Hello,

We sell toys to a large retail chain and need a new robot for its autumn range: a small radio-controlled robot on track pods, for children from five. It should talk, show moods with its eyes, and react to a clap or a hand passed in front of its chest. We expect to sell 100,000 a year. Our 2.4 GHz handset already exists and isn't part of this job.

The chain reopens prices every year, so we need an ex-works cost of about 9 US dollars without handset and box, with nothing in it that we'd have to strip out later. The colours still have to look crisp on the shelf: yellow, teal and black.

The robot must fit a box 150 mm each way inside, in any pose, and weigh no more than 400 g. On a smooth floor it should reach at least 0.25 m/s, turn on the spot, and get over the edge of a 1 mm play mat.

The head should turn 40 degrees and nod 12 degrees each way, and the arms lift by 50 degrees. All should hold their pose while it drives. One charge must give 2.5 hours of ordinary play, driving about a sixth of the time. It charges from any 5 V USB-C lead in under two hours. Please keep sockets and power switch out of sight when it stands.

Children lean on toys. Allow for 100 N down on top of the head, 30 N back on the face, and 20 N down on each hand. It will be tested to ISO 8124-1 and IEC 62115. Any small piece a child can grip must stand a 90 N pull, and the battery must stay shut away from children. Use is indoors, and dry.

Please send us your proposal.

Regards,
Product manager, toys

**Design reasoning**

## What the brief comes down to

At 400 g the robot weighs 3.9 N. A tyre of 18.3 mm radius meeting a 1 mm mat has a lever of √(18.3² − 17.3²) = 6.0 mm. If both tyres carry everything, each wheel needs 3.9 × 6.0 / 2 = 11.7 mN m. At 0.25 m/s it turns at 130 rpm.

The child's hand is far stronger than the drive. The 100 N on the head must reach the floor without passing through gear teeth. The push on the face and hands must end on solid stops.

## Where the money goes

| Choice | Taken | Rejected, and why |
|---|---|---|
| Tracks | Rigid pods with a hidden drive wheel and two free wheels each | Rubber belts: turning on the spot scrubs 63 mm of belt. At a friction of 0.8 and 3.9 N weight that takes about 0.48 N a side from a running push of 0.82 N, and adds belts and tensioners |
| Head and arms | Posed by hand, held by friction | Four more gearmotors with drivers: too much of a 9 dollar robot, and a drain on the cell |
| Motors | Both across the belly, one before the other | End to end: each is 28 mm long with its tags, so the cases move out 7 mm a side and the robot grows from 134 to 148 mm wide, which leaves 1 mm a side in the box |
| Colour | Each colour its own moulding | Paint: masking and handling on every robot |

A motor can't lie across a pod either: it is 34 mm long with its shaft, and the tread is 19 mm wide.

## Drive: between 47 and 81 to 1

A 130 motor gives 0.33 mN m at 0.3 A and about 10,500 rpm. With 75 % efficiency, 11.7 mN m needs at least 47:1. The speed allows at most 10,500 / 130 = 81:1.

Three spur stages of module 0.5, 10:40, 10:40 and 10:38, give 60.8:1. For the same ratio, two equal stages would need gears of 78 teeth, 39 mm across, which is larger than the tyre. The wheel gets 15 mN m running and 27 mN m at the 0.45 A current limit, and turns at 173 rpm.

The last gear is part of the drive wheel, so a thin shaft is all that carries the drive from body to pod. Nylon gears run on acetal ones throughout. The gearbox lid's nose carries this shaft and sits in the same tread wall as the wheel's pin, which keeps their spacing.

The robot stands on its tyres and front wheels. The rear wheels' pins rise 1.5 mm in slots. On fixed pins, a mat under one end could lift the tyres.

## A head that children lean on

The neck stands on a drum, 54 mm across, that nods on two 6 mm pegs of the gearbox cases. With the head upright, each peg takes 50 N at 2.7 mm from its root: 50 × 2.7 / 19.7 mm³ = 7 MPa in acetal.

From there the load goes through the lids, pod mounts and treads to the wheel pins. As a point load at mid-span, 52 N on a 2 mm pin over 14.8 mm gives 52 × 14.8 / 4 / 0.785 = 245 MPa. That is high, and ISO 2338 sets a hardness but no yield strength, so the order must call for pins that yield above it.

## Joints that hold their pose

- **Nod and shoulders:** 1.5 mm rubber rings sit in a 1.2 mm gap, a squeeze of 20 %. I estimate 60 mN m at the nod and 35 at each shoulder, against 15 and 3 from weight and starting.
- **Turn:** a 2 mm foam washer is squeezed to 1.35 mm. 106 mm² × 0.07 MPa × 0.7 × 10 mm gives about 52 mN m.
- **Stops:** the drum's legs land on gearbox pillars, the neck's retainer on blocks in the drum, and a lug on each arm on the rear body shell.

## Body, cell and boards

The body is a barrel split into front and rear shells, with walls of 1.8 mm, or 1.3 mm under the belly panels. The seam lets both shells close on the pod mounts and needs only four screws, all from behind.

Ordinary play draws 0.6 A for a sixth of the time, plus about 0.1 A for eyes, sound and radio: 0.2 A on average. A 500 mAh pouch cell therefore lasts 2.5 hours at best. At 400 mA it charges in 75 minutes plus the final taper.

USB-C socket and slide switch face down through the battery tray. The cell's cover hooks in at the front and has one screw. The screw's 2 mm thread can't pass the 1.7 mm hole round its 1.4 mm waist, so it stays with the cover.

Four boards keep the wiring short: main, charging, eyes and chest. Each eye has cells for 21 lamps, enough for simple moods. Two infrared emitters and a receiver watch for hands, and a microphone under the front collar hears claps.

## Materials and processes at 100,000 a year

| Pieces | Material | Process and what it asks |
|---|---|---|
| Shells, arms, pods, trim | ABS in three colours | Injection moulding: mostly 1.5 to 1.8 mm walls, draft, edges leaning 3° where mould halves shut on each other |
| Window, lamp lens | PC, smoke-tinted | Injection moulding, gated where hidden |
| Gearbox, cluster gears, drive and free wheels | Acetal | Injection moulding |
| Pinions, output gears | PA6 | Injection moulding with pin gates clear of the teeth |
| Tyres | Natural rubber | Pressed, then stretched over a rim with six keys |
| Output shafts | C10C steel wire | Cold heading, then knurling |
| Boards | FR4 | Bare boards, fitted and soldered |

Motors, cell, loudspeaker, microphone, slide switch, pins, rings and 53 screws are bought. Glued ABS trim is held by solvent cement.

## Wires, assembly and service

Two wires run to each motor, two from the charging board and seven to the chest. Seven more pass through the neck's 7 mm hole. Arms and pods have none. The leads lie folded, so they can be plugged while the chassis or chest is still outside.

1. Build pods and arms.
2. Close the head on its neck drum.
3. Join the two gearbox cases round the drum's legs, then add gears, lids and pods.
4. Fit board and tray to the rear shell, then lay in the chassis.
5. Fit sensors and arms to the front shell, plug it in and close the body.
6. Add the rear belly panel, cell and cover.

The cell changes with one screw. The cemented trim makes deeper repairs unlikely.

## Check against the brief

| Target | Verdict |
|---|---|
| 150 mm box, any pose | Met: 110 × 134 × 135 mm as it stands; about 130 long and 140 high with head and arms at their worst |
| 400 g | Met by estimate, about 310 g; to be weighed |
| 0.25 m/s | Met by calculation: 0.33 m/s |
| Turning on the spot | Each side has its own motor; to be tested |
| 1 mm mat | Met by calculation: 15 mN m against 11.7 |
| Turn 40°, nod 12°, arms 50° | Met: 45°, 15°, 56° |
| Holding poses | To be tested |
| 2.5 hours of play | Not shown: just reached on paper, with no reserve, on an estimated 0.1 A for eyes, sound and radio. It needs a larger cell or a lower current; to be tested |
| Charge under 2 hours | 75 minutes before the taper is counted; to be tested |
| Hidden socket and switch | Met: socket and slide switch are underneath. A power button on the chest would stay in sight, so the slide switch alone cuts the power, and the robot must be lifted to turn it on |
| Crisp yellow, teal and black | Met: each moulding has one colour, right through |
| 100 N on head | Upright, the pegs hold by calculation, and the pins if they yield above 245 MPa; lids, mounts and treads are still to be worked out. Nodded fully forward, a push on the middle of the crest puts 100 × 28 / 11 / 2 = 127 N on each leg's stop; fully back, one on the strap's rear edge puts 100 × 54 / 11 / 2 = 245 N there. Legs and pillars must be sized for that; to be tested |
| 30 N on face | At eye level, nodded fully back, 30 × 65 / 11 / 2 = 89 N on each leg's stop; to be tested |
| 20 N on hands | 20 × 65 / 6.6 = 197 N on the cannon arm's lug, about 33 MPa where it meets the body's wall. ABS yields at about 40 MPa, so bending of lug and wall must be worked out; to be tested |
| 90 N pull | About 2.8 MPa in the cement of a mock screw; to be tested |
| Battery shut away | The cover needs a screwdriver and keeps its screw; drops to be tested |
| Speech, moods, claps, gestures, radio | Loudspeaker, microphone and infrared parts are in place. Controller, radio and eye lamps aren't in the model yet, and we need your handset's protocol; ranges to be tested |
| Indoor, dry use | Met: it needs no seals, and has none |
| ISO 8124-1, IEC 62115 | To be tested |
| 9 dollars | Not costed; served by two motors, rigid tracks and no paint. Parts, moulds and assembly must be priced before release |

These weak spots stay open:

- **No slip clutch:** scrubbing the robot along the floor with 15 N at a tyre puts 29 N on the last tooth. That is about 42 MPa over its 5.5 mm width, with a form factor of 0.25. Moist PA6 yields at about 45 MPa, so it needs a stronger pinion or a clutch.
- **Rocking:** a hard start can tip it back by nearly 4°, until the rear pins reach the ends of their slots. The software must start the motors gently.
- **No encoders:** moves are timed, so distances vary with floor and charge. Does that suit you?
- **Many screws:** 53 of them cost assembly time, and are the first place to look before the price is set. The brief wants nothing left to strip out later, so the crest and the pods' outer plates are cemented; with screws there, it would be 61. The price is harder repairs: a pod can't be opened again.

design.py (build123d, millimetres) builds the pieces and their assembly, and ends with product, the parts list, where each made piece names the folder of its shop programs. Its other words: bodies: what moves as one, the first standing still; joins: how the copies of a body hold; joints: a tree, each at 0 in the pose drawn; stops: copies that meet at the end of a range; couples: gears, screws, belts and cables; rolls: how it runs on the floor; cables: drawn only; order: each copy with the way it comes from, and how far; show: about six seconds of the product at work; along: threaded on before the wire is fixed; yearly: how many are made in a year; spec: the ratings, loads, sizes and flows of such a product; drives: what moves each axis; tools: tool points with their payload. Part 1 of 3:

FILE: design.py
"""Toy robot: moulded shells round a twin gearbox, two mock track pods, and a head and arms that are posed by hand.

The radio handset that is packed with it is a product of its own, and is left out.
"""

import math
from functools import cache

from build123d import *


DRAFT = 0.8
SHUT_OFF = 3  # the lean of an edge along which the mould's halves close on each other
WALL = 1.8  # head and body shells
THIN = 1.5  # pods, arms and trim
ROOT, RIB_ROOT = 0.7, 0.35  # radii of inside corners: between walls, and at ribs and seats
PLAY = 0.15  # between mouldings that only lie side by side
GLUE = 0.1  # on the diameter of a glued peg
SCREW, PILOT, CLEAR, BOSS, WELL, WELL_TUBE = 2, 1.6, 2.3, 4.4, 4.8, 7.4  # thread-forming screws and their holes
PIN, RUNNING, SEATED, PRESSED = 2, 2.2, 2.05, 1.97  # steel pins and their bores
PEG, SOCKET_DEPTH, SOCKET_PLAY = 2.4, 1, 0.25  # a boss that stands in a socket locates two shells
CORD = 1.5  # of the friction rings
RING_SEAT, RING_BORE = 6, 8.4  # they squeeze such a ring by 20 %
BOARD = 1.2

# Body. Each shell is drawn with x across, y up and z out from the seam.
BODY_HALF, BODY_TOP, BODY_MID, BODY_BOTTOM = 35.5, 81.8, 42, 7
CHEST, BACK, BELLY = 2.2, 2.7, 3.2  # how full the barrel's section is: 2 is an ellipse
SAG, SAG_AT = 1.9, 38  # the barrel's crown
CHEEK = [(27.2, 2, 1.7, 2.6), (28.2, 3.3, 3.6, 3.6), (32.6, 4.7, 5.1, 5), (34.8, 8, 7.8, 8), (35.2, 12, 11, 12)]  # across; in from the side, top, bottom
SHIELD_HALF, SHIELD_BEVEL = 25.5, (1.2, 0.45)
SHIELD_NOTCH = [(21.2, 40.5), (28, 40.5), (28, 50.3)]  # the shield narrows toward the belly
RIM = [(24, 1.5, 4, 1.5), (32.3, 1.8, 4, 1.8), (34.2, 2.4, 5, 2.5), (35.4, 3.8, 6, 4), (36, 6.5, 9, 6.8)]
RIM_TOP = {CHEST: (47, 39.5), BACK: (42.5, 42)}  # its height at the shield and at the body's end
ROOM = [(24.6, 4, 4, 4), (27.4, 5, 5.3, 4.4), (31.6, 6.2, 6.7, 4.8), (33.5, 9.2, 9.2, 6.2)]
PANEL_OUT, PANEL_IN, PANEL_SEAT, PANEL_WALL = 0.5, 1.8, 1.9, 3.2  # depths under the barrel's skin
BELLY_EDGE = {CHEST: [(32.2, 2), (32.2, 41), (21.3, 41), (8.2, 21.8)], BACK: [(32.2, 2), (32.2, 42), (26.3, 47.2), (19.6, 38.7), (16.9, 38.7), (12.3, 31.7)]}
BELLY_FOOT = (31.6, 6)  # half width and height: up to here the panels' skin runs along the pull, so their edges lean instead
UPPER_ROOM = {CHEST: [(8, 46.5), (24, 46.5), (24, 90)], BACK: [(14.5, 41), (24, 49.5), (24, 90)]}
BACK_FIELD = [(17.5, 40.5, 1), (22, 46.5, 2), (22, 72, 1)]
BACK_PANEL = [(15.8, 44.5, 1.5), (18.5, 48.5, 2), (18.5, 74)]
BACK_GROOVE = (15.4, 1.6, 67.4)  # width, height, level
INSERT_X, INSERT_W, INSERT_TOP, INSERT_PEG, INSERT_FOOT = 18.6, 7, 24, 19.8, 21.3
BODY_SCREWS = [(26.5, 73.6), (26.5, 13.2)]
BODY_SCREW_SEAT = 3
BELLY_SCREW = {CHEST: (26, 31), BACK: (23.5, 32)}
BELLY_SCREW_SEAT = {CHEST: 26, BACK: 31.6}
BELLY_POST_END, BACK_PAD_TOP = 27.5, 34
COLLAR_TILT = {CHEST: 45, BACK: 25}
COLLAR_OUT = {CHEST: [(14.8, -13.9, 4), (22.2, 30)], BACK: [(20.6, -14.3, 4), (21.3, 20)]}
COLLAR_IN = {CHEST: [(11.8, -9.4, 1.5), (18.2, 30)], BACK: [(16.8, -10.5, 1.5), (17.3, 20)]}
NECK_WINDOW = {CHEST: COLLAR_IN[CHEST], BACK: [COLLAR_IN[BACK][0], (18.8, 20)]}  # under the rear collar's flange it widens toward the seam, for the shut-off
COLLAR_PROUD, COLLAR_BLEND = 1.2, 0.5
MIC_SLOT = (4, 1, -12.4)
BROW_RIB = (30, 1.2, 60.3)  # width, thickness and level of the rib over the lamp
MIC_NOTCH = (4.4, 61.4, 66)  # width, foot and top of the sound passage under that slot

# Chest
SENSOR = [(5.7, 25.3, 0.6), (13.3, 35.1, 0.6), (9.5, 43.9, 0.6)]
SENSOR_SEAT, SENSOR_FACE = 32.3, 35.5
EMITTERS, RECEIVER = [(-8, 34.5), (8, 34.5)], (0, 39.3)
SENSOR_POSTS = [(-7, 41), (7, 41)]
LAMP, LAMP_D, LAMP_SEAT, LAMP_FACE, LENS_D = (0, 52.6), 11.4, 31.3, 34.9, 5.4
MIC, MIC_POCKET = (0, 58.5), 31  # on a tab of the board, in a pocket that opens to the collar's slot
CHEST_BOARD_AT, CHEST_SCREWS = 27.5, [(-16.5, 42.5), (16.5, 42.5)]
CHEST_BOARD = [(19.5, 25, 1), (19.5, 56, 1), (3.6, 56, 1), (3.6, 60.7, 1)]
LED_RISE = 1.6

# Main board, battery tray and charge board
MAIN_BOARD_AT, MAIN_BOARD, MAIN_SCREWS, MAIN_POSTS = 24.4, (40, 33, 36), [(-16.5, 49), (16.5, 49)], [(-17.5, 22), (17.5, 22)]
TRAY_X, TRAY_Y, TRAY_BOTTOM, TRAY_WALL = 21, 22, 10.2, 1.2
BAY_X, BAY_W, BAY_L, BAY_ROOF = -2.5, 22.2, 33.4, 19.5
CELL, CELL_X, FOAM = (20, 32, 8), -3.1, 2  # the cell squeezes the foam by 35 %
TONGUE_Y, TONGUE_W, TONGUE_Z, TONGUE_T, TONGUE_END = 9, 6, 14.2, 1.4, 24.6
HOOD_AT, HOOD_W, HOOD_TOP = 22, 9, 16.9  # in the shells, a hood over each tongue takes a push on the tray or its socket
COVER_FRONT, COVER_REAR, COVER_HALF, COVER_TAB, COVER_SCREW = 12.4, -15.5, 18.3, (-20.3, 4), (-16.8, 0)  # the tab's end and half width
HOOK_Y, HOOK_W, HOOK_T, HOOK_REACH = 11, 5, 1.4, 1.9  # two hooks under the tray's floor hold the cover's front edge
CUP_D, CUP_TOP = 6, 11.4  # the cover's screw lies flush in a cup
WAIST_D, WAIST_L, WAIST_HOLE = 1.4, 2.5, 1.7  # its thread cannot pass the hole that its waist lies in: captive, to IEC 62115
CHARGE_BOARD_AT, CHARGE_BOARD, CHARGE_SCREWS = 17.2, (10.2, 25, 40), [(16, -17.3), (16, 17.3)]
USB, SWITCH = (17.6, -9), (17.6, 9)
USB_SHELL, USB_MOUTH, USB_H = (8.94, 3.16), (8.34, 2.56), 7  # USB Type-C receptacle
USB_PINS, USB_LEGS = [(x, y) for x in (-1.7, 0, 1.7) for y in (-0.85, 0.85)], [(-4, 0), (4, 0)]
LED_PINS = [(-1.27, 0), (1.27, 0)]

# Neck. The drum is drawn about the nod axis.
NOD_Z, NOD, TURN = 49, 15, 45
DRUM_R, DRUM_HALF, DRUM_EDGE, DRUM_WALL = 27, 20, 14.3, 2.4
SKIRTS = {1: (15.4, 3.3), -1: (19.6, 11)}  # front and rear: half width and lower edge; each stays 1.5 under its collar's lip at the end of the nod
DECK_TOP, DECK_UNDER, DECK_D, DECK_POCKET = 27.5, 25.5, 28.5, 25.6
LEG_R, LEG_OUT, LEG_JOURNAL, NOD_PEG_END, NOD_RING_AT = 5.3, 20.85, 19.1, 17.4, 19.9
STOP_D, STOP_SEAT_R = 7.24, 3.9  # the legs land on the roots of the gearbox's pillars
NECK_D, NECK_TOP_D, SPIGOT_D, NECK_HOLE, NECK_SCREWS = 27, 29, 18, 7, [(x, y) for x in (-4.2, 4.2) for y in (-4.2, 4.2)]
RETAINER_D, RETAINER_TAB, RETAINER_T, TAB_R = 21.6, 50, 2.4, 12.5  # the tabs' width is in degrees
GATE_FLAT = 0.6  # on the retainer's rim; it keeps the gate's stub off the turn stops
WASHER_T, WASHER_GAP = 2, 1.35  # foam, squeezed by a third

# Head, drawn about the middle of its seam
HEAD_Z, HEAD_HALF, HEAD_TOP, HEAD_BOTTOM, HEAD_FRONT, HEAD_REAR = 107, 38.8, 23.5, -19.5, 24.5, -35.9
HEAD_CORNER, HEAD_QUARTER, NAPE = (-24.3, HEAD_HALF, 0), (-31.7, 29, 0), (26, -7, 0.4)  # the nape is a raised field: half width, foot, height
CROWN_FACETS = [(HEAD_CORNER, (0, 1, 0.025)), ((0, 38.5, 12), (0, 11.5, 22.5)), ((0, 0, HEAD_TOP), (0, 0, 1)), (HEAD_CORNER, (-9.8, 7.4, 1.2)), (HEAD_QUARTER, (-16, 4.3, 2.1)),
                ((HEAD_REAR, 0, 0), (-1, 0, 0.125))]
CHIN_FACETS = [(HEAD_CORNER, (0, 1, -0.03)), ((0, 38.5, -10), (0, 9.5, -11.5)), ((0, 0, HEAD_BOTTOM), (0, 0, -1)), (HEAD_CORNER, (-9.8, 7.4, -0.5)), (HEAD_QUARTER, (-16, 4.3, -1.3)),
               ((HEAD_REAR, 0, 0), (-1, 0, -0.1)), ((-24, 38.5, -10), (-9.8, 7.4, -4.2)), ((-31, 29, -8.5), (-16, 4.3, -6.5)), ((-35.1, 0, -8), (-1, 0, -0.42))]
TEMPLE = [(-16, 25.5), (15, 25.5), (12, 40), (-12, 40)]  # a shallow field over each ear
HEAD_SCREWS, HEAD_SCREW_SEAT, HEAD_JOINT = [(x, s * y) for x, y in ((15, 30.5), (-19.5, 30.5)) for s in (-1, 1)], 5, 6.8
EAR_FLOOR, EAR_RECESS, EAR_L, EAR_H = 33.5, 9.3, 17.6, 16
EAR_RIBS = [(8, 0), (8, 1.6), (6.2, 3.1), (3.9, 3.4), (3.3, 3), (2.7, 3), (2, 4.1)]  # up, out
STUD_X, STUD_D, STUD_NECK = -18.3, 7.6, 4
CHANNEL_HALF, CHANNEL_FLOOR, POCKET_X, POCKET_FLOOR = 12.9, 21, -29, 2
CREST_TOP, CREST_STEP, CREST_NOTCH, CREST_REAR = 28, 19, (8.5, 11), -12
CREST_PANEL = (19, 4.6, 24.4)
CREST_FEET, STRAP_SCREWS = [(-6, 0), (17, 0)], [(-17, -3.6), (-17, 3.6)]
STRAP = [(2.1, 10.4, -33, 9.5, -34.8, 8.2, -38.3), (6.7, 10.5, -33.1, 9.6, -34.9, 8.3, -38.4), (9.5, 10.4, -33, 8.6, -34.2, 5.4, -38.2), (21, 10.2, -32.4, 8.4, -33.5, 5.2, -37.3),
         (24.4, 10.1, -31.4, 8.3, -32.6, 5.1, -36.5), (26.2, 8.4, -30, 7.1, -31.2, 5, -35.2), (27, 7.4, -28.5, 6.2, -29.6, 4.8, -33)]  # level; half width and rear end of three steps
WING, WING_Z = (-39.3, -29.4, 10.1, 12.8), (6.7, 16.4)
SPEAKER_X, SPEAKER_LIP, BAFFLE_HALF = -23, 1.1, 14.9
HEAD_RIBS = {1: [(-10.5, 8.5), (13.8, 8.5)], -1: [(-17, -12.5), (13.8, -7.5)]}  # across crown and chin: place and free edge
HEAD_RIB = {1: (1, 64), -1: (1.3, 61)}  # thickness and length
WIRE_PEGS = [(-14.5, -1.85), (-14.5, 1.85)]  # they pinch the loudspeaker's pair
GRILLE = [(-27, y) for y in range(-12, 13, 4)]
VISOR_OUT = [(27, HEAD_BOTTOM, 2.5), (HEAD_HALF - 0.1, -10, 2.5), (HEAD_HALF - 0.1, 12, 2.2), (15.6, HEAD_TOP + 0.2, 2.2), (12.7, CHANNEL_FLOOR, 0.6)]
VISOR_RIDGE = [(25.3, -15.5, 3), (35.9, -7.7, 3), (35.9, 9.5, 3), (17, 17.5, 4), (11, 14.8, 3)]
VISOR_IN = [(24, -13, 1.5), (33.5, -6.3, 1.5), (33.5, 8, 1.5), (17, 15, 3), (11.6, 12.7, 3)]
VISOR_FACE, WINDOW_SEAT, WINDOW_T, MASK_T = 30.5, 27.8, 1.2, 1.3
VISOR_SCREWS = [(s * x, y) for x, y in ((19, -15.1), (20, 16.4)) for s in (-1, 1)]
EYE_BOARD_AT, EYE_BOARD, FRONT_LIP = 21.6, [(26, -17.4, 1), (36.5, -8.8, 1), (36.5, 10.6, 1), (21, 18.9, 1)], 34.9
EYES, EYE_D, DOT_X, DOT_Y = [(-18, 1), (18, 1)], 23, 4, 3.4
DOTS = [(column, row) for column in range(-2, 3) for row in range(-2, 3) if abs(column * row) < 4]

# Arms, drawn about the shoulder with x along the forearm and z across from the seam
SHOULDER_Z, ARM_Y, ARM_DROOP = 64.2, 44, {"right": 9.5, "left": 13}
SWING = 56  # all that is free, from just over the pods to just under the head
SHOULDER_D, SHOULDER_OUT, SHOULDER_IN, CAP_D = 18.6, 4, 8.5, 18
JOURNAL_D, JOURNAL_BORE, JOURNAL_END, STUB_END, STUB_JOINT, STUB_DISC = 9.2, 9.4, 15.4, 17.6, 5, 2
STUB_SCREW_SEAT, STUB_NUT, STUB_RING_AT = 3, 2.8, 16.7
LUG_R, LUG_END, BEARING_WEBS, BEARING_EYES = 8.3, 10.7, [(26.6, 28.2), (30.2, 31.8)], (5.6, 6.2)  # the eyes' outer radii
ELBOW, ELBOW_D = (18.6, -8.7), 11  # moulded in relief
UPPER_ARM = [(12, 5.6, 4.3), (14.5, 5.2, 4.1), (20, 4.8, 3.8)]  # end, half height and half width of each step
GUN_AXIS, GUN_BASE, GUN_TIP, GUN_D, BARREL_D, BARREL_CIRCLE, GUN_FLANGE = -11.4, 50.3, 67, 15.6, 4.3, 11, 43.4
GUN_ROWS = {"outer": [(20.5, -14.5, -3, 4.5, 1), (23.5, -18, 0.5, 10.6, 4.4), (43.5, -22, 0.5, 10.6, 5), (47, -21.4, -1.4, 9.9, 5)],
            "inner": [(20.5, -14.5, -3, 4.5, 1), (23.5, -18, 0.5, 7.7, 3), (32, -19.7, 0.5, 7.7, 3), (37.5, -20.8, 0.5, 10.2, 5), (43.5, -22, 0.5, 10.6, 5), (47, -21.4, -1.4, 9.9, 5)]}  # along, from, to, half width, chamfer
FIST_ROWS = [(22, -14.6, -3.4, 5.4, 1), (25, -17.5, -2.8, 7.3, 1), (42.8, -21, -2.8, 7.3, 1)]
FOREARM_SCREW, FOREARM_SEAT = {"right": (28.3, -10.5), "left": (35.9, -13)}, 3.4
GUN_BOSS, FIST_BOSS, GUN_EARS = (37.8, -10.5), (35, -11), (17, 6)
SIGHT = [(24, 4.2), (25.5, 2.8), (25.3, 0.6), (26.6, 0.6), (26.6, -1.2), (25.4, -1.2), (25.4, -2.5), (32.4, -2.5), (32.4, -1.2), (31.2, -1.2), (31.2, 0.6), (33.6, 0.6), (33.4, 2.2), (26.5, 5)]
WRIST, WRIST_LEVEL, WRIST_TONGUE = 43, -11.6, (4.4, 8.4, 6)  # neck, head, height
FINGERS = [(46, 4.8), (46, 8.8), (53.5, 11.3, 1), (64, 6.6, 1), (63.6, 3.8, 1), (59.8, -2.6, 1), (53, -3.6, 1), (53.2, 0, 1), (57.4, 0.8, 1), (59.4, 4.4, 1), (53.2, 7.2, 1)]
KNUCKLES, FINGER_CORE, FIST_TOP, FIST_BOTTOM = [(45.8, -4.6), (45.8, 6.3)], (61.2, 4.6), 6.8, -9.3
THUMB = [(44, -4), (44.5, -7.6), (48.5, -9.8, 1), (56.5, -8.8, 1), (57, -5, 0.5), (50, -6.2, 1), (47.5, -4)]

# Pods, drawn in side view with z outward from the middle of the tread
POD_Y, POD_X, TREAD_HALF, PLATE_T, FIELD_T, TREAD_SUNK = 51.5, -2.5, 9.5, 3, 2, 1.2
TRACK = [(POD_X - 46.8, 4.6, 7.5), (POD_X + 46.8, 4.6, 7.5), (POD_X + 19.9, 46, 10), (POD_X - 19.9, 46, 10)]
FIELD = [(POD_X - 41.8, 7.3, 4.8), (-18.5, 7.3), (-17.8, 6.6), (8, 6.6), (8.7, 7.3), (POD_X + 41.8, 7.3, 4.8), (31.9, 18.7), (28.8, 18.9), (21, 30.6), (11, 30.6, 1), (8.3, 34, 1), (8.3, 40.5),
         (-8, 40.5), (-33, 26), (-33.8, 19), (-36.9, 18.7)]
CLEAT_PITCH = 5.9
DOME, DOME_R, DOME_TOP, DOME_FRONT, DOME_FOOT = (-14, 27), 30, 12.4, 1, 24
HUB, HUB_D, HUB_CAP_D, HUB_TOP = (-11, 28), 31.6, 20.6, 15.5
SMALL_HUB, SMALL_HUB_D = (14, 18.4), 14.6
MOCK_SCREWS, MOCK_D, MOCK_SPIGOT = [(POD_X - 33, 12.1), (POD_X + 33, 12.1), (14, 35.6)], 8.7, 6.4
FENDER_R, FENDER_HOLE, FENDER_FOOT, FENDER_FRONT, FENDER_T = 26.8, 18.6, 32.5, -1.8, 1.2
FENDER_SLOTS, FENDER_PEGS = [(-27.6, 44, 7.2), (-19.8, 49.1, 5.6), (-12.3, 50.4, 4)], [(-33, 37), (-6.5, 49)]
POD_PEGS, DOME_SCREW, POD_JOINT = [(POD_X - 27.5, 19), (POD_X + 27.5, 19), (6.5, 39.3)], (-24, 48.3), 2.8
HUB_SCREW = (-21.5, 30.5)  # with the dome's screw it fixes the outer seat of the wheel's pin
WHEEL_R, TYRE_T, TYRE_W, WHEEL = 18, 2.5, 7.3, (POD_X, 18)
WHEEL_HUB_END, WHEEL_SLOT = 7.8, 32
TYRE_STRETCH = 0.35  # on the radius; the tyre is drawn as moulded, and stands 0.3 further out on its rim
FREE_R, FREE_W, FREE_WHEELS = 6, 3, [(POD_X + 31.5, 6), (POD_X - 31.5, 6)]
FREE_BORE = 2.1
FREE_LIFT = 1.5  # the rear pins rise in slots, so that the tyres carry the weight, also when either end climbs a mat

# Drive, drawn in side view with z outward from the middle of the robot
MODULE, PINION, GEAR, WHEEL_GEAR, SHIFT, BACKLASH = 0.5, 10, 40, 38, 0.3, 0.1
WHEEL_RISE = 0.05  # added to the last centre distance, which the robot's weight closes by the play of the wheel's pin
STAGE, LAST_STAGE = MODULE * (PINION + GEAR) / 2, MODULE * (PINION + WHEEL_GEAR) / 2 + WHEEL_RISE
CLUSTER_ANGLE, MOTOR_ANGLE = 76, -33
OUTPUT = (0, WHEEL[1] + math.sqrt(LAST_STAGE**2 - POD_X**2))
CLUSTER = (OUTPUT[0] + STAGE * math.cos(math.radians(CLUSTER_ANGLE)), OUTPUT[1] + STAGE * math.sin(math.radians(CLUSTER_ANGLE)))
MOTOR = (CLUSTER[0] + STAGE * math.cos(math.radians(MOTOR_ANGLE)), CLUSTER[1] + STAGE * math.sin(math.radians(MOTOR_ANGLE)))
CASE = [(-7, 17.9, 5), (7, 17.9, 5), (22.6, 23, 4), (22.6, 47, 4), (15, 53.9, 4), (-15.5, 53.9, 4), (-19, 45, 4), (-19, 28, 5)]
CASE_BACK, CASE_FLOOR, CASE_TOP, LID_TOP, CASE_WALL = 21, 22.4, 29.9, 31.2, 1.2
LID_SCREWS, PILLAR = [(20.2, 44), (20.2, 26.8), (-16.6, 40)], (11, 49.4)
PINION_W, POD_PINION_AT, SHAFT_FROM, GEAR_PIN_AT = 6, 43.5, 21.2, 19.2  # each pinion is pressed flush with its shaft's end
CLUSTER_TEETH, OUTPUT_TEETH, WHEEL_TEETH, GEAR_WEB = (23.8, 26.3), (26.7, 29.2), (-7.5, -THIN), 1.4
CLUSTER_SEAT = CLUSTER_TEETH[0] - 0.7  # the large gears' flat faces, which carry their gates, lie 0.7 behind their thrust faces
GATE_CIRCLE, GATE_GROOVE = 5.5, (2.4, 0.5)  # the stubs of the output gear's gates run in a groove of the lid, so wide and deep
FLANGE_AT, FLANGE_D, FLANGE_T = CASE_TOP - PLAY, 3.2, 1  # the output gear is pressed up to this flange of its shaft
MOUNT, MOUNT_FLANGE, MOUNT_SCREWS, NOSE_D, NOSE_END = (26, 14.4, 3), (31.8, 33.1), [(-7.5, OUTPUT[1]), (7.5, OUTPUT[1])], 7, 43.3
MOUNT_END, MOUNT_WALL = POD_Y - TREAD_HALF - FIELD_T, 1.35
CLAMP_AT, CLAMP_SEAT, CLAMP_TOP = 34.3, OUTPUT[1] - 5.5, 36.6  # two screws from below draw the lid's lugs on to pads in the mount
RIDGE_AT, CRUSH = 34.7, 0.04  # the shells close on each mount with a crush ridge, this much tight on every side

# Sockets, in each board's own coordinates
MAIN_SOCKETS = {"chest": (-13.3, 22.6), "eyes": (3, 49.3), "speaker": (10.6, 49.3), "left motor": (9.6, 43), "right motor": (16.2, 43), "power": (11.5, 23.4)}
CHEST_SOCKET, EYE_SOCKET, CELL_SOCKET = (13.3, 28.3), (0, -4), (14.4, 0)
POWER_HOLES = [(12.9, 7.4), (12.9, 9.4)]  # plus and minus; the power lead is soldered into the charge board
SH_MATED, PH_MATED, PH_PITCH = 6.3, 8, 2  # upright JST SH and PH sockets with their plugs in

# Leads
STRAND, BEND = 0.7, 3.2  # from wire to wire in the neck's ribbon; the radius of a bend in diameters
POWER_RUN = 4.5  # where the power lead crosses over the battery bay
MOTOR_FOLDS, MOTOR_FOLD_LEVELS = {"right": (2.5, -9, -1), "left": (-2.5, 7, 0)}, (25, 52)  # each pair's layer, and where it rises and falls in it
CHEST_FOLD = (-2, 4, 62)  # where the ribbon rises and falls, and its top
NECK_FOLD, NECK_FOLD_LEVELS, NECK_LANES = (-15.4, 17), (54.6, 60, 65.4), (1, -2)  # the eyes' ribbon and the loudspeaker's pair lie side by side in the neck

# Bought units, from their data sheets
DC_MOTOR_D = 20.1  # can diameter
DC_MOTOR_FLATS = [15.1]  # thickness over the can's flats; none if it is round
DC_MOTOR_BODY = 25  # length of the can and its end cap
DC_MOTOR_CAP = 5  # length of the end cap
DC_MOTOR_TABS = 3  # length of the terminals behind it
DC_MOTOR_SHAFT = 2  # shaft diameter, round
DC_MOTOR_SHAFT_L = 9  # shaft's end from the front
DC_MOTOR_BOSS = 6.1  # boss round the shaft, diameter
DC_MOTOR_BOSS_H = 1.6  # boss height
DC_MOTOR_SCREWS = []  # threads in the front from the middle, along x; none if it is clamped
DC_MOTOR_THREAD = 0  # their thread
DC_MOTOR_VENTS = []  # cooling windows in the can, height; none if closed
SPEAKER_D = 28  # outside diameter
SPEAKER_H = 5  # depth over all
SPEAKER_RIM = 2  # width of the gasket on the rim
SPEAKER_RIM_H = 0.6  # gasket thickness
SPEAKER_TRAY = 2.6  # basket depth, rim to floor
SPEAKER_FLOOR = 22  # diameter of the basket's floor
SPEAKER_CUP = 13.5  # magnet cup diameter
SPEAKER_VENT = 2.2  # vents in the floor
ELECTRET_MIC_D = 4  # diameter of the can
ELECTRET_MIC_H = 1.5  # height of the can, without terminals and cloth (0.2)
ELECTRET_MIC_FELT = 2.6  # diameter of the dust cloth
ELECTRET_MIC_PORT = 0.5  # sound hole under the cloth
ELECTRET_MIC_PITCH = 1.7  # between the terminals
ELECTRET_MIC_PAD = 0.9  # solder pad
ELECTRET_MIC_PAD_T = 0.2  # how far the solder stands out behind
ELECTRET_MIC_PIN_D = 0.4  # pin diameter (a capsule without pins: within the solder)
ELECTRET_MIC_PIN_L = 2  # how far the pins stand out behind (without pins: the solder's height)
SLIDE_SWITCH_L = 8.5  # body length along the travel
SLIDE_SWITCH_W = 3.7  # body width
SLIDE_SWITCH_H = 3.5  # body height, along the lever
SLIDE_SWITCH_TURN = 0  # 0: lever up from the board, 90: lever level with the board
SLIDE_SWITCH_MID = 1.75  # height of the body's middle above the board
SLIDE_SWITCH_LEVER = 5  # how far the lever stands out
SLIDE_SWITCH_LEVER_X = 2  # lever size along the travel
SLIDE_SWITCH_LEVER_Y = 1.5  # lever size across
SLIDE_SWITCH_TRAVEL = 2  # travel from one position to the next
SLIDE_SWITCH_WAYS = 2  # positions
SLIDE_SWITCH_PINS = [[-2.5, 0], [0, 0], [2.5, 0]]  # pins' places on the board, x and y
SLIDE_SWITCH_PEGS = []  # x of the frame's solder legs, if it has them
SLIDE_SWITCH_PIN = 0.6  # pin width


# Drafted shapes. An outline is a list of corners (x, y) or (x, y, radius).

def both(half):
    """A whole outline from its right half, bottom to top."""
    return [*half, *[(-x, *rest) for x, *rest in reversed(half)]]


def pair(x, y):
    return [(-x, y), (x, y)]


def span(x0, x1, y0, y1, radius=0):
    return [(x0, y0, radius), (x1, y0, radius), (x1, y1, radius), (x0, y1, radius)]


def oblong(at, width, height, radius=0):
    return span(at[0] - width / 2, at[0] + width / 2, at[1] - height / 2, at[1] + height / 2, radius)


def polar(radius, angle, about=(0, 0)):
    return about[0] + radius * math.cos(math.radians(angle)), about[1] + radius * math.sin(math.radians(angle))


def lean(height, draft=DRAFT):
    return abs(height) * math.tan(math.radians(draft))


def outline(corners, z=0, inset=0):
    """The lines and arcs of an outline at the level z, moved inward by inset."""
    points = [Vector(c[0], c[1], z) for c in corners]
    hand = math.copysign(1, sum(points[i - 1].cross(p).Z for i, p in enumerate(points)))
    bends = []
    for i, p in enumerate(points):
        come, go = (p - points[i - 1]).normalized(), (points[(i + 1) % len(points)] - p).normalized()
        p += Vector(-come.Y - go.Y, come.X + go.X) * (hand * inset / (1 + come.dot(go)))
        if len(corners[i]) < 3 or not corners[i][2]:
            bends.append([p])
            continue
        radius = max(corners[i][2] - inset * math.copysign(1, hand * come.cross(go).Z), 0.2)
        half = math.acos(come.dot(go)) / 2
        bends.append([p - come * radius * math.tan(half), p + (go - come).normalized() * radius * (1 / math.cos(half) - 1), p + go * radius * math.tan(half)])
    edges = []
    for i, bend in enumerate(bends):
        edges.append(Edge.make_line(bends[i - 1][-1], bend[0]))
        if len(bend) == 3:
            edges.append(Edge.make_three_point_arc(*bend))
    return edges


def flank(a, b):
    """The plane, cone or ruled face between two edges."""
    if a.geom_type == GeomType.LINE and abs((a @ 1 - a @ 0).cross(b @ 0 - a @ 0).dot(b @ 1 - a @ 0)) < 1e-6:
        return Face(Wire.make_polygon([a @ 0, a @ 1, b @ 1, b @ 0]))
    if a.geom_type == GeomType.CIRCLE and (a.arc_center - b.arc_center).cross(Vector(0, 0, 1)).length < 1e-6:
        return Face.revolve(Edge.make_line(a @ 0, b @ 0), math.degrees(a.length / a.radius), Axis(a.arc_center, (a % 0).cross(a % 0.1)))
    return Face.make_surface_from_curves(a, b)


def skin(rings):
    """A solid through rings of matching edges."""
    sides = [flank(a, b) for low, high in zip(rings, rings[1:]) for a, b in zip(low, high)]
    return Solid(Shell([Face(Wire(rings[0])), *sides, Face(Wire(rings[-1]))]))


def stack(corners, *levels):
    """One outline at several levels (z, inset)."""
    return skin([outline(corners, z, inset) for z, inset in levels])


def prism(corners, z0, z1, inset=0, draft=DRAFT):
    """An extrusion that narrows from z0 toward z1."""
    return stack(corners, (z0, inset), (z1, inset + lean(z1 - z0, draft)))


def turned(profile, at=(0, 0)):
    """A profile of corners (radius, z[, fillet]) revolved about the upright through at."""
    return Solid.revolve(Plane.XZ * Face(Wire(outline(profile))), 360, Axis.Z).rotate(Axis.Z, 37).translate(Vector(*at))


def post(at, d, z0, z1, draft=0.6):
    """A round pin of diameter d at z0 that narrows toward z1."""
    return turned([(0, z0), (d / 2, z0), (d / 2 - lean(z1 - z0, draft), z1), (0, z1)], at)


def boss(at, tip, root, d=BOSS):
    """A post of diameter d at its tip."""
    return post(at, d, tip, root, -0.6)


def hole(at, d, z0, z1):
    return post(at, d, z0, z1, 0)


def pilot(at, mouth, end, d=PILOT):
    """A hole with its lead-in: drafted for a screw, straight for a pin."""
    narrower = lean(end - mouth, 0.6) if d == PILOT else 0
    return turned([(0, mouth), (d / 2 + 0.3, mouth), (d / 2, mouth + math.copysign(0.3, end - mouth)), (d / 2 - narrower, end), (0, end)], at)


def waisted(at, d, z0, waist, z1):
    """A long bore that two tapered pins form; it has the diameter d where they meet."""
    return turned([(0, z0), (d / 2 + lean(waist - z0, 0.6), z0), (d / 2, waist), (d / 2 + lean(z1 - waist, 0.6), z1), (0, z1)], at)


def well(at, seat, mouth, d=WELL):
    """The counterbore over a screw's head."""
    return boss(at, seat, mouth, d)


def footed(at, tip, floor, d=BOSS, radius=ROOT):
    """A boss of diameter d at its tip that meets a flat floor in a radius."""
    root, sunk = d / 2 + lean(floor - tip, 0.6), floor + math.copysign(0.3, floor - tip)
    return turned([(0, tip), (d / 2, tip), (root, floor, radius), (root + radius + 0.05, floor), (root + radius + 0.05, sunk), (0, sunk)], at)


def level_edges(shape, z):
    """The edges that lie flat at the level z."""
    return shape.edges().filter_by(lambda edge: all(abs((edge @ t).Z - z) < 0.001 for t in (0, 0.3, 1)))


def pocket(hollow, floor, radius=ROOT):
    """A hollow whose walls meet its floor in a radius."""
    return hollow.fillet(radius, level_edges(hollow, floor))


def block(x0, x1, y0, y1, z0, z1):
    return Solid.make_box(x1 - x0, y1 - y0, z1 - z0, Plane((x0, y0, z0)))


def above(z):
    return block(-99, 99, -99, 99, z, 99)


def cut(*tools):
    for tool in tools:
        add(tool, mode=Mode.SUBTRACT)


def join(*pieces):
    for piece in pieces:
        add(piece)


def trim(tool):
    add(tool, mode=Mode.INTERSECT)


def whole(shapes):
    """What a boolean leaves, as one shape."""
    return Compound(shapes.solids())


def flipped(piece):
    return whole(piece.mirror(Plane.XY))


ALONG_X = Plane.YZ.location  # z of a piece points forward
ALONG_BACK = Rot(0, 0, 180) * ALONG_X
ALONG_RIGHT = Plane.XZ.location
ALONG_LEFT = Rot(0, 0, 180) * ALONG_RIGHT


# Body

BODY_SCREW_PLACES = [at for screw in BODY_SCREWS for at in pair(*screw)]


def section(fullness, x, side, top, bottom):
    """Half of the barrel's section at x. It starts 1 behind the seam and leans in from there, for draft."""
    points = []
    for step in range(21):
        c, s = math.sin(step * math.pi / 20), math.cos(step * math.pi / 20)
        power, high = (fullness, BODY_TOP - top - BODY_MID) if s > 0 else (BELLY, BODY_MID - BODY_BOTTOM - bottom)
        reach = (abs(c) ** power + abs(s) ** power) ** (-1 / power)
        out = (BODY_HALF - side + 1) * c * reach - 1
        points.append(Vector(x - (x and math.copysign(1, x)) * out * lean(1), BODY_MID + high * s * reach * (1 - 0.025 * c * reach), out))
    return Wire([Edge.make_spline(points, parameters=list(range(21))), Edge.make_line(points[-1], points[0])])


def crowned(fullness, depth, half):
    sag = depth + SAG * (half / SAG_AT) ** 2
    return [section(fullness, x, d, d, d) for x, d in ((-half, sag), (0, depth), (half, sag))]


@cache
def barrel(fullness, depth):
    """All that lies deeper than depth under the crowned skin."""
    return Solid.make_loft(crowned(fullness, depth, SAG_AT))


def stepped(fullness, rows, depth=None, half=None):
    """A barrel whose ends step in by rows; with a depth, its middle is crowned."""
    left, right = ([section(fullness, side * x, *insets) for x, *insets in rows] for side in (-1, 1))
    if depth is None:
        return Solid.make_loft(left[::-1] + right, ruled=True)
    middle = crowned(fullness, depth, half)
    lofts = [Solid.make_loft(middle), Solid.make_loft([middle[0], *left], ruled=True), Solid.make_loft([middle[2], *right], ruled=True)]
    seams = [Face(middle[0]).center(), Face(middle[2]).center()]
    return Solid(Shell([f for loft in lofts for f in loft.faces() if f.geom_type != GeomType.PLANE or min((f.center() - c).length for c in seams) > 0.01]))


def collar_frame(fullness):
    return Location((0, NOD_Z, 0), (COLLAR_TILT[fullness] - 90, 0, 0))


def collar_prism(corners, grow=0):
    return prism(both(corners), 46, 10, -grow - lean(14))


def neck_opening(fullness):
    return collar_frame(fullness) * collar_prism(NECK_WINDOW[fullness], THIN + PLAY)


def belly_prism(fullness, inset=0):
    return prism(both(BELLY_EDGE[fullness]), 37, -0.5, inset)


def tray_opening():
    foot = BELLY_FOOT[1]
    return stack(span(-TRAY_Y - 0.4, TRAY_Y + 0.4, 0, TONGUE_Z + TONGUE_T + 0.5), (-2, -lean(foot + 2, SHUT_OFF)), (foot, 0), (TRAY_X + PLAY, 0.23))


def belly_width():
    half, foot = BELLY_FOOT
    return stack(span(-half, half, -5, 60), (-2, lean(foot + 2, SHUT_OFF)), (foot, 0), (40, -5))


def tray_window():
    """The same opening in the shells, behind the belly panels"""
    return prism(span(-TRAY_Y - PLAY, TRAY_Y + PLAY, 2, TONGUE_Z + TONGUE_T + 0.3), TRAY_X + PLAY, -2, draft=-SHUT_OFF)


def insert_prism(x, foot, inset):
    return prism(span(x - INSERT_W / 2, x + INSERT_W / 2, 1, INSERT_TOP, INSERT_W / 2 - 0.1), 37, foot, inset)


def screw_tunnels():
    x, y = BODY_SCREWS[1]
    return [prism(span(s * x - 2.4, s * x + 2.4, 2, y + 2.4, 2.2), BODY_SCREW_SEAT, 33, draft=-0.6) for s in (-1, 1)]


def across(level, side):
    """An axis across the body, on the seam."""
    return Location((0, level, 0), (0, 90 * side, 0))


def bearing_web(side, start, end):
    return prism(span(side * start, side * end, SHOULDER_Z - 7.5, 80), -7, 30, 0.1, -0.6)


def shoulder_bore(side):
    """Room for the arm's stop lug, and both eyes of the front shell, each with its lead-in: the friction ring passes the outer one and is squeezed in the inner one."""
    (start, inner), (_, outer) = BEARING_WEBS
    ring, journal, lug = RING_BORE / 2, JOURNAL_BORE / 2, LUG_R + 0.25
    return across(SHOULDER_Z, side) * turned([(0, start - 0.5), (ring, start - 0.5), (ring, inner - 0.4), (journal, inner + 0.1), (journal, outer - 0.3), (journal + 0.4, outer + 0.1),
                                              (journal + 0.4, outer + 0.3), (lug, outer + 0.3), (lug, 60), (0, 60)])


def shoulder_cradle(side):
    """The rear shell's webs back the eyes, and its wall lets the journal through."""
    (start, inner), (_, outer) = BEARING_WEBS
    small, large, wall = *[radius + 0.1 for radius in BEARING_EYES], JOURNAL_BORE / 2 + 0.1
    return across(SHOULDER_Z, side) * turned([(0, start - 1), (small, start - 1), (small, inner + 1), (large, inner + 1), (large, outer + 0.6), (wall, outer + 0.6), (wall, 40), (0, 40)])


def mount_opening(side):
    """Outside its crush ridge, the mouth widens toward the seam"""
    (width, height, radius), tight = MOUNT, lean(RIDGE_AT - MOUNT_FLANGE[0]) + CRUSH

    def ring(z, inset, flare=0):
        x, y, wider = width / 2, height / 2, lean(width / 2 - radius, flare)
        end = [(x, -y + lean(radius, flare), radius), (x, y - lean(radius, flare), radius)]
        return outline([(0, -y - wider), *end, (0, y + wider), *[(-x, y, r) for x, y, r in reversed(end)]], z, inset)

    inner = [ring(31, -0.2), ring(RIDGE_AT - 0.7, -0.2), ring(RIDGE_AT - 0.3, tight), ring(RIDGE_AT + 0.3, tight)]
    return across(OUTPUT[1], side) * skin([*inner, ring(RIDGE_AT + 0.7, -0.2, SHUT_OFF), ring(38, -0.2, SHUT_OFF)])


def side_openings(fullness):
    """Pod mounts, and the rear shell's shoulders."""
    return [opening(side) for side in (-1, 1) for opening in ([shoulder_cradle, mount_opening] if fullness == BACK else [mount_opening])]


def tongue_slot(side):
    return oblong((side * TONGUE_Y, TONGUE_Z + TONGUE_T / 2), TONGUE_W + 0.6, TONGUE_T + 0.5)


def tongue_hood(side):
    """The block that a slot turns into a roof on two cheeks, with the lead-in of its mouth."""
    hood = prism(span(side * TONGUE_Y - HOOD_W / 2, side * TONGUE_Y + HOOD_W / 2, TRAY_BOTTOM, HOOD_TOP, 0.5), HOOD_AT, 30, draft=-0.6)
    return whole(hood - stack(tongue_slot(side), (HOOD_AT - 0.1, -0.4), (HOOD_AT + 0.5, 0.2)))


def belly_holes():
    """For the tray's tongues and the inserts' pegs."""
    slots = [prism(tongue_slot(side), 15, 32, draft=0.6) for side in (-1, 1)]
    return slots + [hole(at, PEG + GLUE, 22, 36) for at in pair(INSERT_X, INSERT_PEG)]


def chest_openings():
    """Lamp, sensor panel, and the microphone's pocket with its sound passage."""
    width, foot, top = MIC_NOTCH
    passage = prism(span(-width / 2, width / 2, MIC[1] - 2, foot + 1), 26, MIC_POCKET, -0.1) + prism(span(-width / 2, width / 2, foot, top), 26, 34)
    return [post(LAMP, LAMP_D + 0.4, 28, 38), prism(both(SENSOR), 28, 38, -0.3), whole(passage)]


def body_room(fullness):
    """The hollow of a shell, less the shoulder bearings, hoods and posts that stand in it."""
    front = fullness == CHEST
    with BuildPart() as room:
        add(stepped(fullness, ROOM[1:], PANEL_WALL, ROOM[0][0]))
        add(whole(barrel(fullness, WALL) & prism(both(UPPER_ROOM[fullness]), -0.5, 37)))
        for side in (-1, 1):
            cut(*[bearing_web(side, *web) for web in BEARING_WEBS], tongue_hood(side))
        for at in pair(*BODY_SCREWS[0]):
            cut(boss(at, -2, 30, BOSS if front else WELL_TUBE - 0.2))
        for at in pair(*BODY_SCREWS[1]):
            half = (BOSS if front else WELL_TUBE) / 2
            cut(prism(span(at[0] - half, at[0] + half, 6, at[1] + half, half - 0.2), -2, 30, draft=-0.6))
        if front:
            cut(*[boss(at, BELLY_SCREW_SEAT[CHEST], 36, WELL_TUBE) for at in pair(*BELLY_SCREW[CHEST])])
            cut(*[boss(at, CHEST_BOARD_AT + BOARD, 36) for at in CHEST_SCREWS])
            cut(prism(oblong((0, BROW_RIB[2]), *BROW_RIB[:2]), CHEST_BOARD_AT + BOARD, 36, draft=-0.6))
        else:
            for at in pair(*BELLY_SCREW[BACK]):
                cut(turned([(0, 24.8), (BOSS / 2, 24.8), (BOSS / 2 + 0.05, 28.8), (5.9, 28.8), (6, 36), (0, 36)], at))
            cut(*[boss(at, MAIN_BOARD_AT + BOARD, 36) for at in MAIN_SCREWS], *[boss(at, MAIN_BOARD_AT + BOARD, 36, PEG) for at in MAIN_POSTS])
    return room.part


def body_shell(fullness):
    """What both shells share: skin, rims, hollow, belly recess, and the openings along the seam."""
    near, far = RIM_TOP[fullness]
    with BuildPart() as shell:
        add(stepped(fullness, CHEEK, 0, SHIELD_HALF))
        add(whole(stepped(fullness, RIM) & prism(both([(38, 2), (38, far), (RIM[0][0], near)]), -0.5, 37)))
        trim(above(0))
        cut(body_room(fullness))
        cut(whole(belly_prism(fullness) - barrel(fullness, PANEL_SEAT)))
        cut(neck_opening(fullness), tray_window(), *side_openings(fullness), *belly_holes())
    return shell.part


def make_front_shell():
    with BuildPart() as shell:
        add(body_shell(CHEST))
        add(whole(turned([(0, 32.2), (LAMP_D / 2 + 1.4, 32.2), (LAMP_D / 2 + 0.7, 37), (0, 37)], LAMP) & barrel(CHEST, -0.5)))  # ring round the lamp
        cut(*chest_openings(), post(LAMP, LAMP_D + 2.4, 28, LAMP_SEAT), prism(both(SENSOR), 28.8, SENSOR_SEAT, -1.45))
        cut(*[whole(prism([(side * x, y) for x, y in SHIELD_NOTCH], 38, 28, draft=3) - barrel(CHEST, 0.5)) for side in (-1, 1)])
        shield = shell.faces().sort_by_distance((0, 23.5, BODY_HALF))[0]
        chamfer(shield.outer_wire().edges().filter_by_position(Axis.Y, 0, 35), *SHIELD_BEVEL, reference=shield)
        for side in (-1, 1):  # each web ends in a closed eye, so that the shell keeps its arms by itself
            join(*[whole(bearing_web(side, *web) & across(SHOULDER_Z, side) * hole((0, 0), 2 * radius, 20, 40)) for web, radius in zip(BEARING_WEBS, BEARING_EYES)])
            cut(shoulder_bore(side))
        for at in BODY_SCREW_PLACES:
            add(boss(at, -SOCKET_DEPTH, 0.5))
            cut(pilot(at, -SOCKET_DEPTH, 7.5))
        cut(*[pilot(at, CHEST_BOARD_AT + BOARD, 34) for at in CHEST_SCREWS])
        for at in pair(*BELLY_SCREW[CHEST]):
            cut(well(at, BELLY_POST_END, 36), hole(at, CLEAR, 25, 28))
    return shell.part


def back_relief():
    width, height, level = BACK_GROOVE
    field = prism(both(BACK_FIELD), 38, 22, draft=3) - prism(both(BACK_PANEL), 21, 39, draft=3) - barrel(BACK, 0.6)
    return [whole(field), whole(prism(oblong((0, level), width, height), 38, 24) - barrel(BACK, 0.7))]

def make_rear_shell():
    with BuildPart() as shell:
        add(body_shell(BACK))
        cut(*back_relief(), *screw_tunnels())
        cut(*[well(at, BODY_SCREW_SEAT, 30, WELL - 0.2) for at in pair(*BODY_SCREWS[0])])
        for at in BODY_SCREW_PLACES:
            cut(well(at, SOCKET_DEPTH, -1, BOSS + SOCKET_PLAY), hole(at, CLEAR, 0, BODY_SCREW_SEAT + 0.5))
        cut(*[pilot(at, MAIN_BOARD_AT + BOARD, 31.5) for at in MAIN_SCREWS])
        for at in pair(*BELLY_SCREW[BACK]):
            cut(well(at, BELLY_SCREW_SEAT[BACK] - 1.3, 37, 9.3), pilot(at, BELLY_SCREW_SEAT[BACK] - 1.3, 24))
    return shell.part


def belly_panel(fullness):
    with BuildPart() as panel:
        add(whole(belly_prism(fullness, PLAY) & above(0.1)))
        trim(barrel(fullness, PANEL_OUT))
        trim(belly_width())
        cut(barrel(fullness, PANEL_IN), tray_opening(), *[insert_prism(side * INSERT_X, TRAY_X - 1, -0.1) for side in (-1, 1)])
    return panel.part


def make_front_belly():
    with BuildPart() as panel:
        add(belly_panel(CHEST))
        for at in pair(*BELLY_SCREW[CHEST]):  # screwed from inside
            add(whole(boss(at, BELLY_POST_END, 36) & barrel(CHEST, 1.1)))
            cut(pilot(at, BELLY_POST_END, 32.5))
    return panel.part


def make_rear_belly():
    seat = BELLY_SCREW_SEAT[BACK]
    with BuildPart() as panel:
        add(belly_panel(BACK))
        for at in pair(*BELLY_SCREW[BACK]):  # a real screw lies under each mock one
            add(boss(at, seat - 1.3, BACK_PAD_TOP, 8.9))
            cut(hole(at, MOCK_SPIGOT + GLUE, seat, 37), hole(at, 9.1, BACK_PAD_TOP, 37), hole(at, CLEAR, 29, 33))
    return panel.part


def make_belly_insert():
    def slab(depth):
        return Solid.extrude(Face(section(CHEST, 0, depth, depth, depth)).translate((-5, 0, 0)), (10, 0, 0))

    with BuildPart() as insert:
        add(insert_prism(0, INSERT_FOOT, 0.05))
        trim(slab(0.55))
        cut(slab(PANEL_SEAT + 0.25))
        add(whole(hole((0, INSERT_PEG), PEG, 27, 36) & slab(1.3)))
    return insert.part


def drum_clearance(grow=0):
    return Rot(0, 90, 0) * hole((0, 0), 2 * (DRUM_R + 0.4 + grow), -30, 30)


def collar(fullness):
    """Half of the frame round the neck, drawn along its own pull."""
    into = collar_frame(fullness).inverse()
    with BuildPart() as frame:
        add(collar_prism(COLLAR_OUT[fullness]))
        trim(into * above(0.1))
        trim(into * barrel(fullness, -COLLAR_PROUD))
        cut(whole(into * barrel(fullness, -0.05) - collar_prism(COLLAR_IN[fullness], THIN)))
        cut(collar_prism(COLLAR_IN[fullness]), drum_clearance())
        top = frame.faces().filter_by(GeomType.BSPLINE).filter_by(lambda face: face.normal_at().Z > 0).sort_by(SortBy.AREA)[-1]
        fillet(top.edges().filter_by(lambda edge: (collar_frame(fullness) * Pos(edge.center())).position.Z > 1), COLLAR_BLEND)  # all round but on the seam
        if fullness == CHEST:
            cut(prism(oblong((0, MIC_SLOT[2]), *MIC_SLOT[:2], 0.45), 40, 25, draft=0))
    return frame.part


def make_front_collar():
    return collar(CHEST)


def make_rear_collar():
    return collar(BACK)


def make_sensor_panel():
    with BuildPart() as panel:
        add(stack(both(SENSOR), (SENSOR_SEAT - 1.2, -1.2), (SENSOR_SEAT, -1.15), (SENSOR_SEAT, -0.05), (SENSOR_FACE - 0.5, 0)))
        add(stack(both([(4.6, 25.5), (4.4, 32.5), (9, 43.7)]), (SENSOR_FACE - 0.6, 0), (SENSOR_FACE, 0.3)))  # raised middle
        join(*[turned([(0, 34.5), (3.9, 34.5), (3.5, SENSOR_FACE + 0.4), (0, SENSOR_FACE + 0.4)], at) for at in (*EMITTERS, RECEIVER)])
        cut(prism(both(SENSOR), 30, SENSOR_FACE - 1.6, 1.2))
        join(*[boss(at, CHEST_BOARD_AT + BOARD, SENSOR_FACE - 1, 2) for at in SENSOR_POSTS])
        add(boss(RECEIVER, CHEST_BOARD_AT + BOARD + 1, SENSOR_FACE - 1, 6.8))  # shades the receiver from the emitters
        cut(*[hole(at, 4.8, 31, 37) for at in EMITTERS], well(RECEIVER, 37, 29, 4.8))
    return panel.part


def bezel_notch():
    """Room for the microphone in the flange."""
    return prism(oblong((0, MIC[1] - LAMP[1]), ELECTRET_MIC_D + 0.6, ELECTRET_MIC_D + 0.6), LAMP_SEAT - 1.3, LAMP_SEAT + 0.1)


def make_lamp_bezel():
    r, bore, top = LAMP_D / 2, LENS_D / 2 + 0.1, LAMP_FACE
    with BuildPart() as bezel:
        add(turned([(bore + 0.05, LAMP_SEAT - 1.2), (r + 0.9, LAMP_SEAT - 1.2), (r + 0.9, LAMP_SEAT), (r, LAMP_SEAT), (r - 0.05, top, 0.3), (4.8, top), (4.6, top - 0.5), (4, top - 0.5),
                    (3.8, top - 1), (3.3, top - 1), (bore, top - 1.6)]))
        cut(turned([(3.7, 30), (4.8, 30), (4.7, top - 2.2), (3.8, top - 2.2)]), bezel_notch())
    return bezel.part


def make_lamp_lens():
    r, foot = LENS_D / 2, CHEST_BOARD_AT + BOARD
    with BuildPart() as lens:
        add(turned([(1.6, foot), (3.7, foot), (3.7, LAMP_SEAT - 1.25), (r, LAMP_SEAT - 1.25), (r - 0.05, LAMP_FACE - 0.1, 2.4), (0, LAMP_FACE - 0.1), (0, LAMP_FACE - 1.3), (1.5, LAMP_FACE - 1.3, 1.2)]))
    return lens.part


def battery_bay():
    return pocket(prism(oblong((BAY_X, 0), BAY_W, BAY_L, 1), TRAY_BOTTOM - 1, BAY_ROOF, -0.15), BAY_ROOF)


def make_battery_tray():
    floor = TRAY_BOTTOM + TRAY_WALL
    with BuildPart() as tray:
        add(stack(oblong((0, 0), 2 * TRAY_X, 2 * TRAY_Y, 0.5), (TRAY_BOTTOM, 0.06), (TONGUE_Z, 0), (TONGUE_Z + TONGUE_T, 0.02)))
        cut(prism(oblong((0, 0), 2 * TRAY_X, 2 * TRAY_Y, 2.2), CHARGE_BOARD_AT, floor, TRAY_WALL + 0.05))
        add(prism(oblong((BAY_X, 0), BAY_W, BAY_L, 1), floor - 0.5, BAY_ROOF + TRAY_WALL, -TRAY_WALL - 0.15))
        fillet(level_edges(tray.part, floor), TRAY_WALL / 2)
        for side in (-1, 1):
            join(*[block(*sorted((side * (TRAY_X - 0.6), side * TONGUE_END)), y - TONGUE_W / 2, y + TONGUE_W / 2, TONGUE_Z, TONGUE_Z + TONGUE_T) for y in (-TONGUE_Y, TONGUE_Y)])
        join(*[boss(at, CHARGE_BOARD_AT, floor - 0.5) for at in CHARGE_SCREWS], boss(COVER_SCREW, BAY_ROOF, floor - 0.5), boss(COVER_SCREW, CUP_TOP + TRAY_WALL, floor - 0.5, CUP_D + 2.2))
        add(prism(span(COVER_REAR, COVER_FRONT, -COVER_HALF, COVER_HALF, 2), TRAY_BOTTOM, TRAY_BOTTOM - WALL, -TRAY_WALL - PLAY))  # a rim keeps fingernails from the cover's edge
        fillet(level_edges(tray.part, TRAY_BOTTOM).filter_by(lambda edge: abs(edge.center().X) < TRAY_X - 1 and abs(edge.center().Y) < TRAY_Y - 1), RIB_ROOT)
        cut(prism(cover_outline(), TRAY_BOTTOM, TRAY_BOTTOM - WALL - 1, -PLAY, -DRAFT), battery_bay(), *bay_openings())
        cut(prism(span(COVER_SCREW[0] - CUP_D / 2, BAY_X, -CUP_D / 2, CUP_D / 2, CUP_D / 2 - 0.1), TRAY_BOTTOM - 1, CUP_TOP, -0.2))
        cut(*[pilot(at, CHARGE_BOARD_AT, floor - 0.2) for at in CHARGE_SCREWS], pilot(COVER_SCREW, CUP_TOP, BAY_ROOF + 0.1))
        for opening in (oblong(USB, USB_SHELL[1] + 0.4, USB_SHELL[0] + 0.4, 1.3), oblong(SWITCH, 2.5, 3 + SLIDE_SWITCH_TRAVEL)):
            cut(prism(opening, TRAY_BOTTOM - 1, floor + TRAY_WALL / 2, draft=0))
    return tray.part


def bay_openings():
    """They let the cell's plug and the cover's hooks through the bay's front wall."""
    wall = BAY_X + BAY_W / 2 - 1
    hooks = [prism(span(wall, COVER_FRONT, y - HOOK_W / 2, y + HOOK_W / 2), TRAY_BOTTOM - 0.1, TONGUE_Z - 0.4, -0.13) for y in (-HOOK_Y, HOOK_Y)]
    return [prism(span(wall, COVER_FRONT - 0.9, -4.5, 4.5), CHARGE_BOARD_AT + 0.4, TRAY_BOTTOM - 1, draft=-SHUT_OFF), *hooks]


def cover_outline():
    end, tab = COVER_TAB
    half = [(COVER_FRONT, COVER_HALF, 2), (COVER_REAR, COVER_HALF, 2), (COVER_REAR, tab, 1), (end, tab, 3)]
    return [*half, *[(x, -y, radius) for x, y, radius in reversed(half)]]


def under_hooks():
    return [prism(span(COVER_FRONT, COVER_FRONT + 5, y - HOOK_W / 2 - 1, y + HOOK_W / 2 + 1), TRAY_BOTTOM, TRAY_BOTTOM + TRAY_WALL + 0.05) for y in (-HOOK_Y, HOOK_Y)]


def make_battery_cover():
    """Hooked in at the front and screwed at the back, it fits one way round only."""
    with BuildPart() as cover:
        join(*[prism(span(COVER_FRONT - HOOK_T, COVER_FRONT + HOOK_REACH, y - HOOK_W / 2, y + HOOK_W / 2), TRAY_BOTTOM, TRAY_BOTTOM + TRAY_WALL + HOOK_T) for y in (-HOOK_Y, HOOK_Y)])
        cut(*under_hooks())
        add(stack(cover_outline(), (TRAY_BOTTOM, 0), (TRAY_BOTTOM - WALL, 0.1)))
        add(boss(COVER_SCREW, CUP_TOP, TRAY_BOTTOM - 0.5, CUP_D))
        cut(well(COVER_SCREW, TRAY_BOTTOM, TRAY_BOTTOM - WALL - 1, 4.1), hole(COVER_SCREW, WAIST_HOLE, TRAY_BOTTOM - 1, CUP_TOP + 1))
    return cover.part


# Neck and head

def nod_bore(side):
    """The journal and the friction ring's seat in one leg of the drum."""
    journal, seat, mouth = RING_SEAT / 2 + 0.1, RING_BORE / 2, LEG_OUT - 0.4
    return Rot(-90 * side, 0, 0) * turned([(0, DRUM_HALF - DRUM_WALL - 0.3), (journal, DRUM_HALF - DRUM_WALL - 0.3), (journal, LEG_JOURNAL - 0.3), (journal + 0.3, LEG_JOURNAL), (seat, LEG_JOURNAL), (seat, mouth),
                                           (seat + 0.3, mouth + 0.3), (seat + 0.3, 40), (0, 40)])


def nod_legs():
    """The legs in side view, right through the drum; each shoulder has a seat for a pillar at the end of the nod."""
    pillar = Vector(PILLAR[0], PILLAR[1] - NOD_Z)
    x, z = polar(pillar.length, math.degrees(math.atan2(pillar.Y, pillar.X) - (STOP_SEAT_R - STOP_D / 2) / pillar.length) + NOD)
    with BuildSketch(Plane.XZ) as legs:
        Circle(LEG_R)
        Polygon(*both([(LEG_R - 0.02, 0), (x - STOP_SEAT_R + 0.2, z + 0.6), (x, z + 0.6), (x + 1.5, DRUM_EDGE + 0.5)]), align=None)
        with Locations(*pair(x, z)):
            Circle(STOP_SEAT_R, mode=Mode.SUBTRACT)
    return extrude(legs.sketch, 25, both=True, mode=Mode.PRIVATE)


def sector(inner, outer, start, end, steps=4):
    angles = [start + (end - start) * k / steps for k in range(steps + 1)]
    return [*[polar(outer, angle) for angle in angles], *[polar(inner, angle) for angle in reversed(angles)]]


def about_nod_axis(radius):
    return Rot(90, 0, 0) * hole((0, 0), 2 * radius, -30, 30)


def skirt_field(end):
    """The room under the drum's front (1) or rear (-1) edge that its skirt hangs in."""
    half, edge = SKIRTS[end]
    return prism(span(end * 5, end * (DRUM_R + 4), -half, half), DRUM_EDGE, edge, draft=SHUT_OFF)


def make_neck_drum():
    """Swings on the gearbox's pegs, and carries the head on its deck."""
    legs, free = nod_legs(), TURN + RETAINER_TAB / 2
    room = (about_nod_axis(DRUM_R - THIN) & prism(oblong((0, 0), 60, 2 * DRUM_HALF), DRUM_EDGE - 1, 30, DRUM_WALL)).solid()
    with BuildPart() as drum:
        add(Rot(90, 0, 0) * hole((0, 0), 2 * DRUM_R, -DRUM_HALF, DRUM_HALF))
        trim(prism(oblong((0, 0), 60, 2 * DRUM_HALF), DRUM_EDGE, 30))
        add(turned([(0, 20), (DECK_D / 2 + 0.1, 20), (DECK_D / 2, DECK_TOP, 0.5), (0, DECK_TOP)]))
        cut(room.fillet(ROOT, room.edges().filter_by(GeomType.ELLIPSE)))
        join(*[whole((about_nod_axis(DRUM_R) & skirt_field(end)) - about_nod_axis(DRUM_R - THIN)) for end in SKIRTS])
        cut(pocket(post((0, 0), DECK_POCKET, 15, DECK_UNDER), DECK_UNDER), pilot((0, 0), DECK_TOP, 20, SPIGOT_D + 0.4))
        for side in (-1, 1):  # legs and turn stops
            add(whole(legs & prism(span(-14, 14, side * (DRUM_HALF - DRUM_WALL), side * LEG_OUT), DRUM_EDGE, -LEG_R - 1, draft=0.7)))
            add(prism(sector(RETAINER_D / 2 + 0.4, TAB_R + 1.2, side * free, side * (180 - free)), DECK_UNDER + 0.3, DECK_UNDER - WASHER_GAP - RETAINER_T, draft=0.6))
            cut(nod_bore(side))
    return drum.part
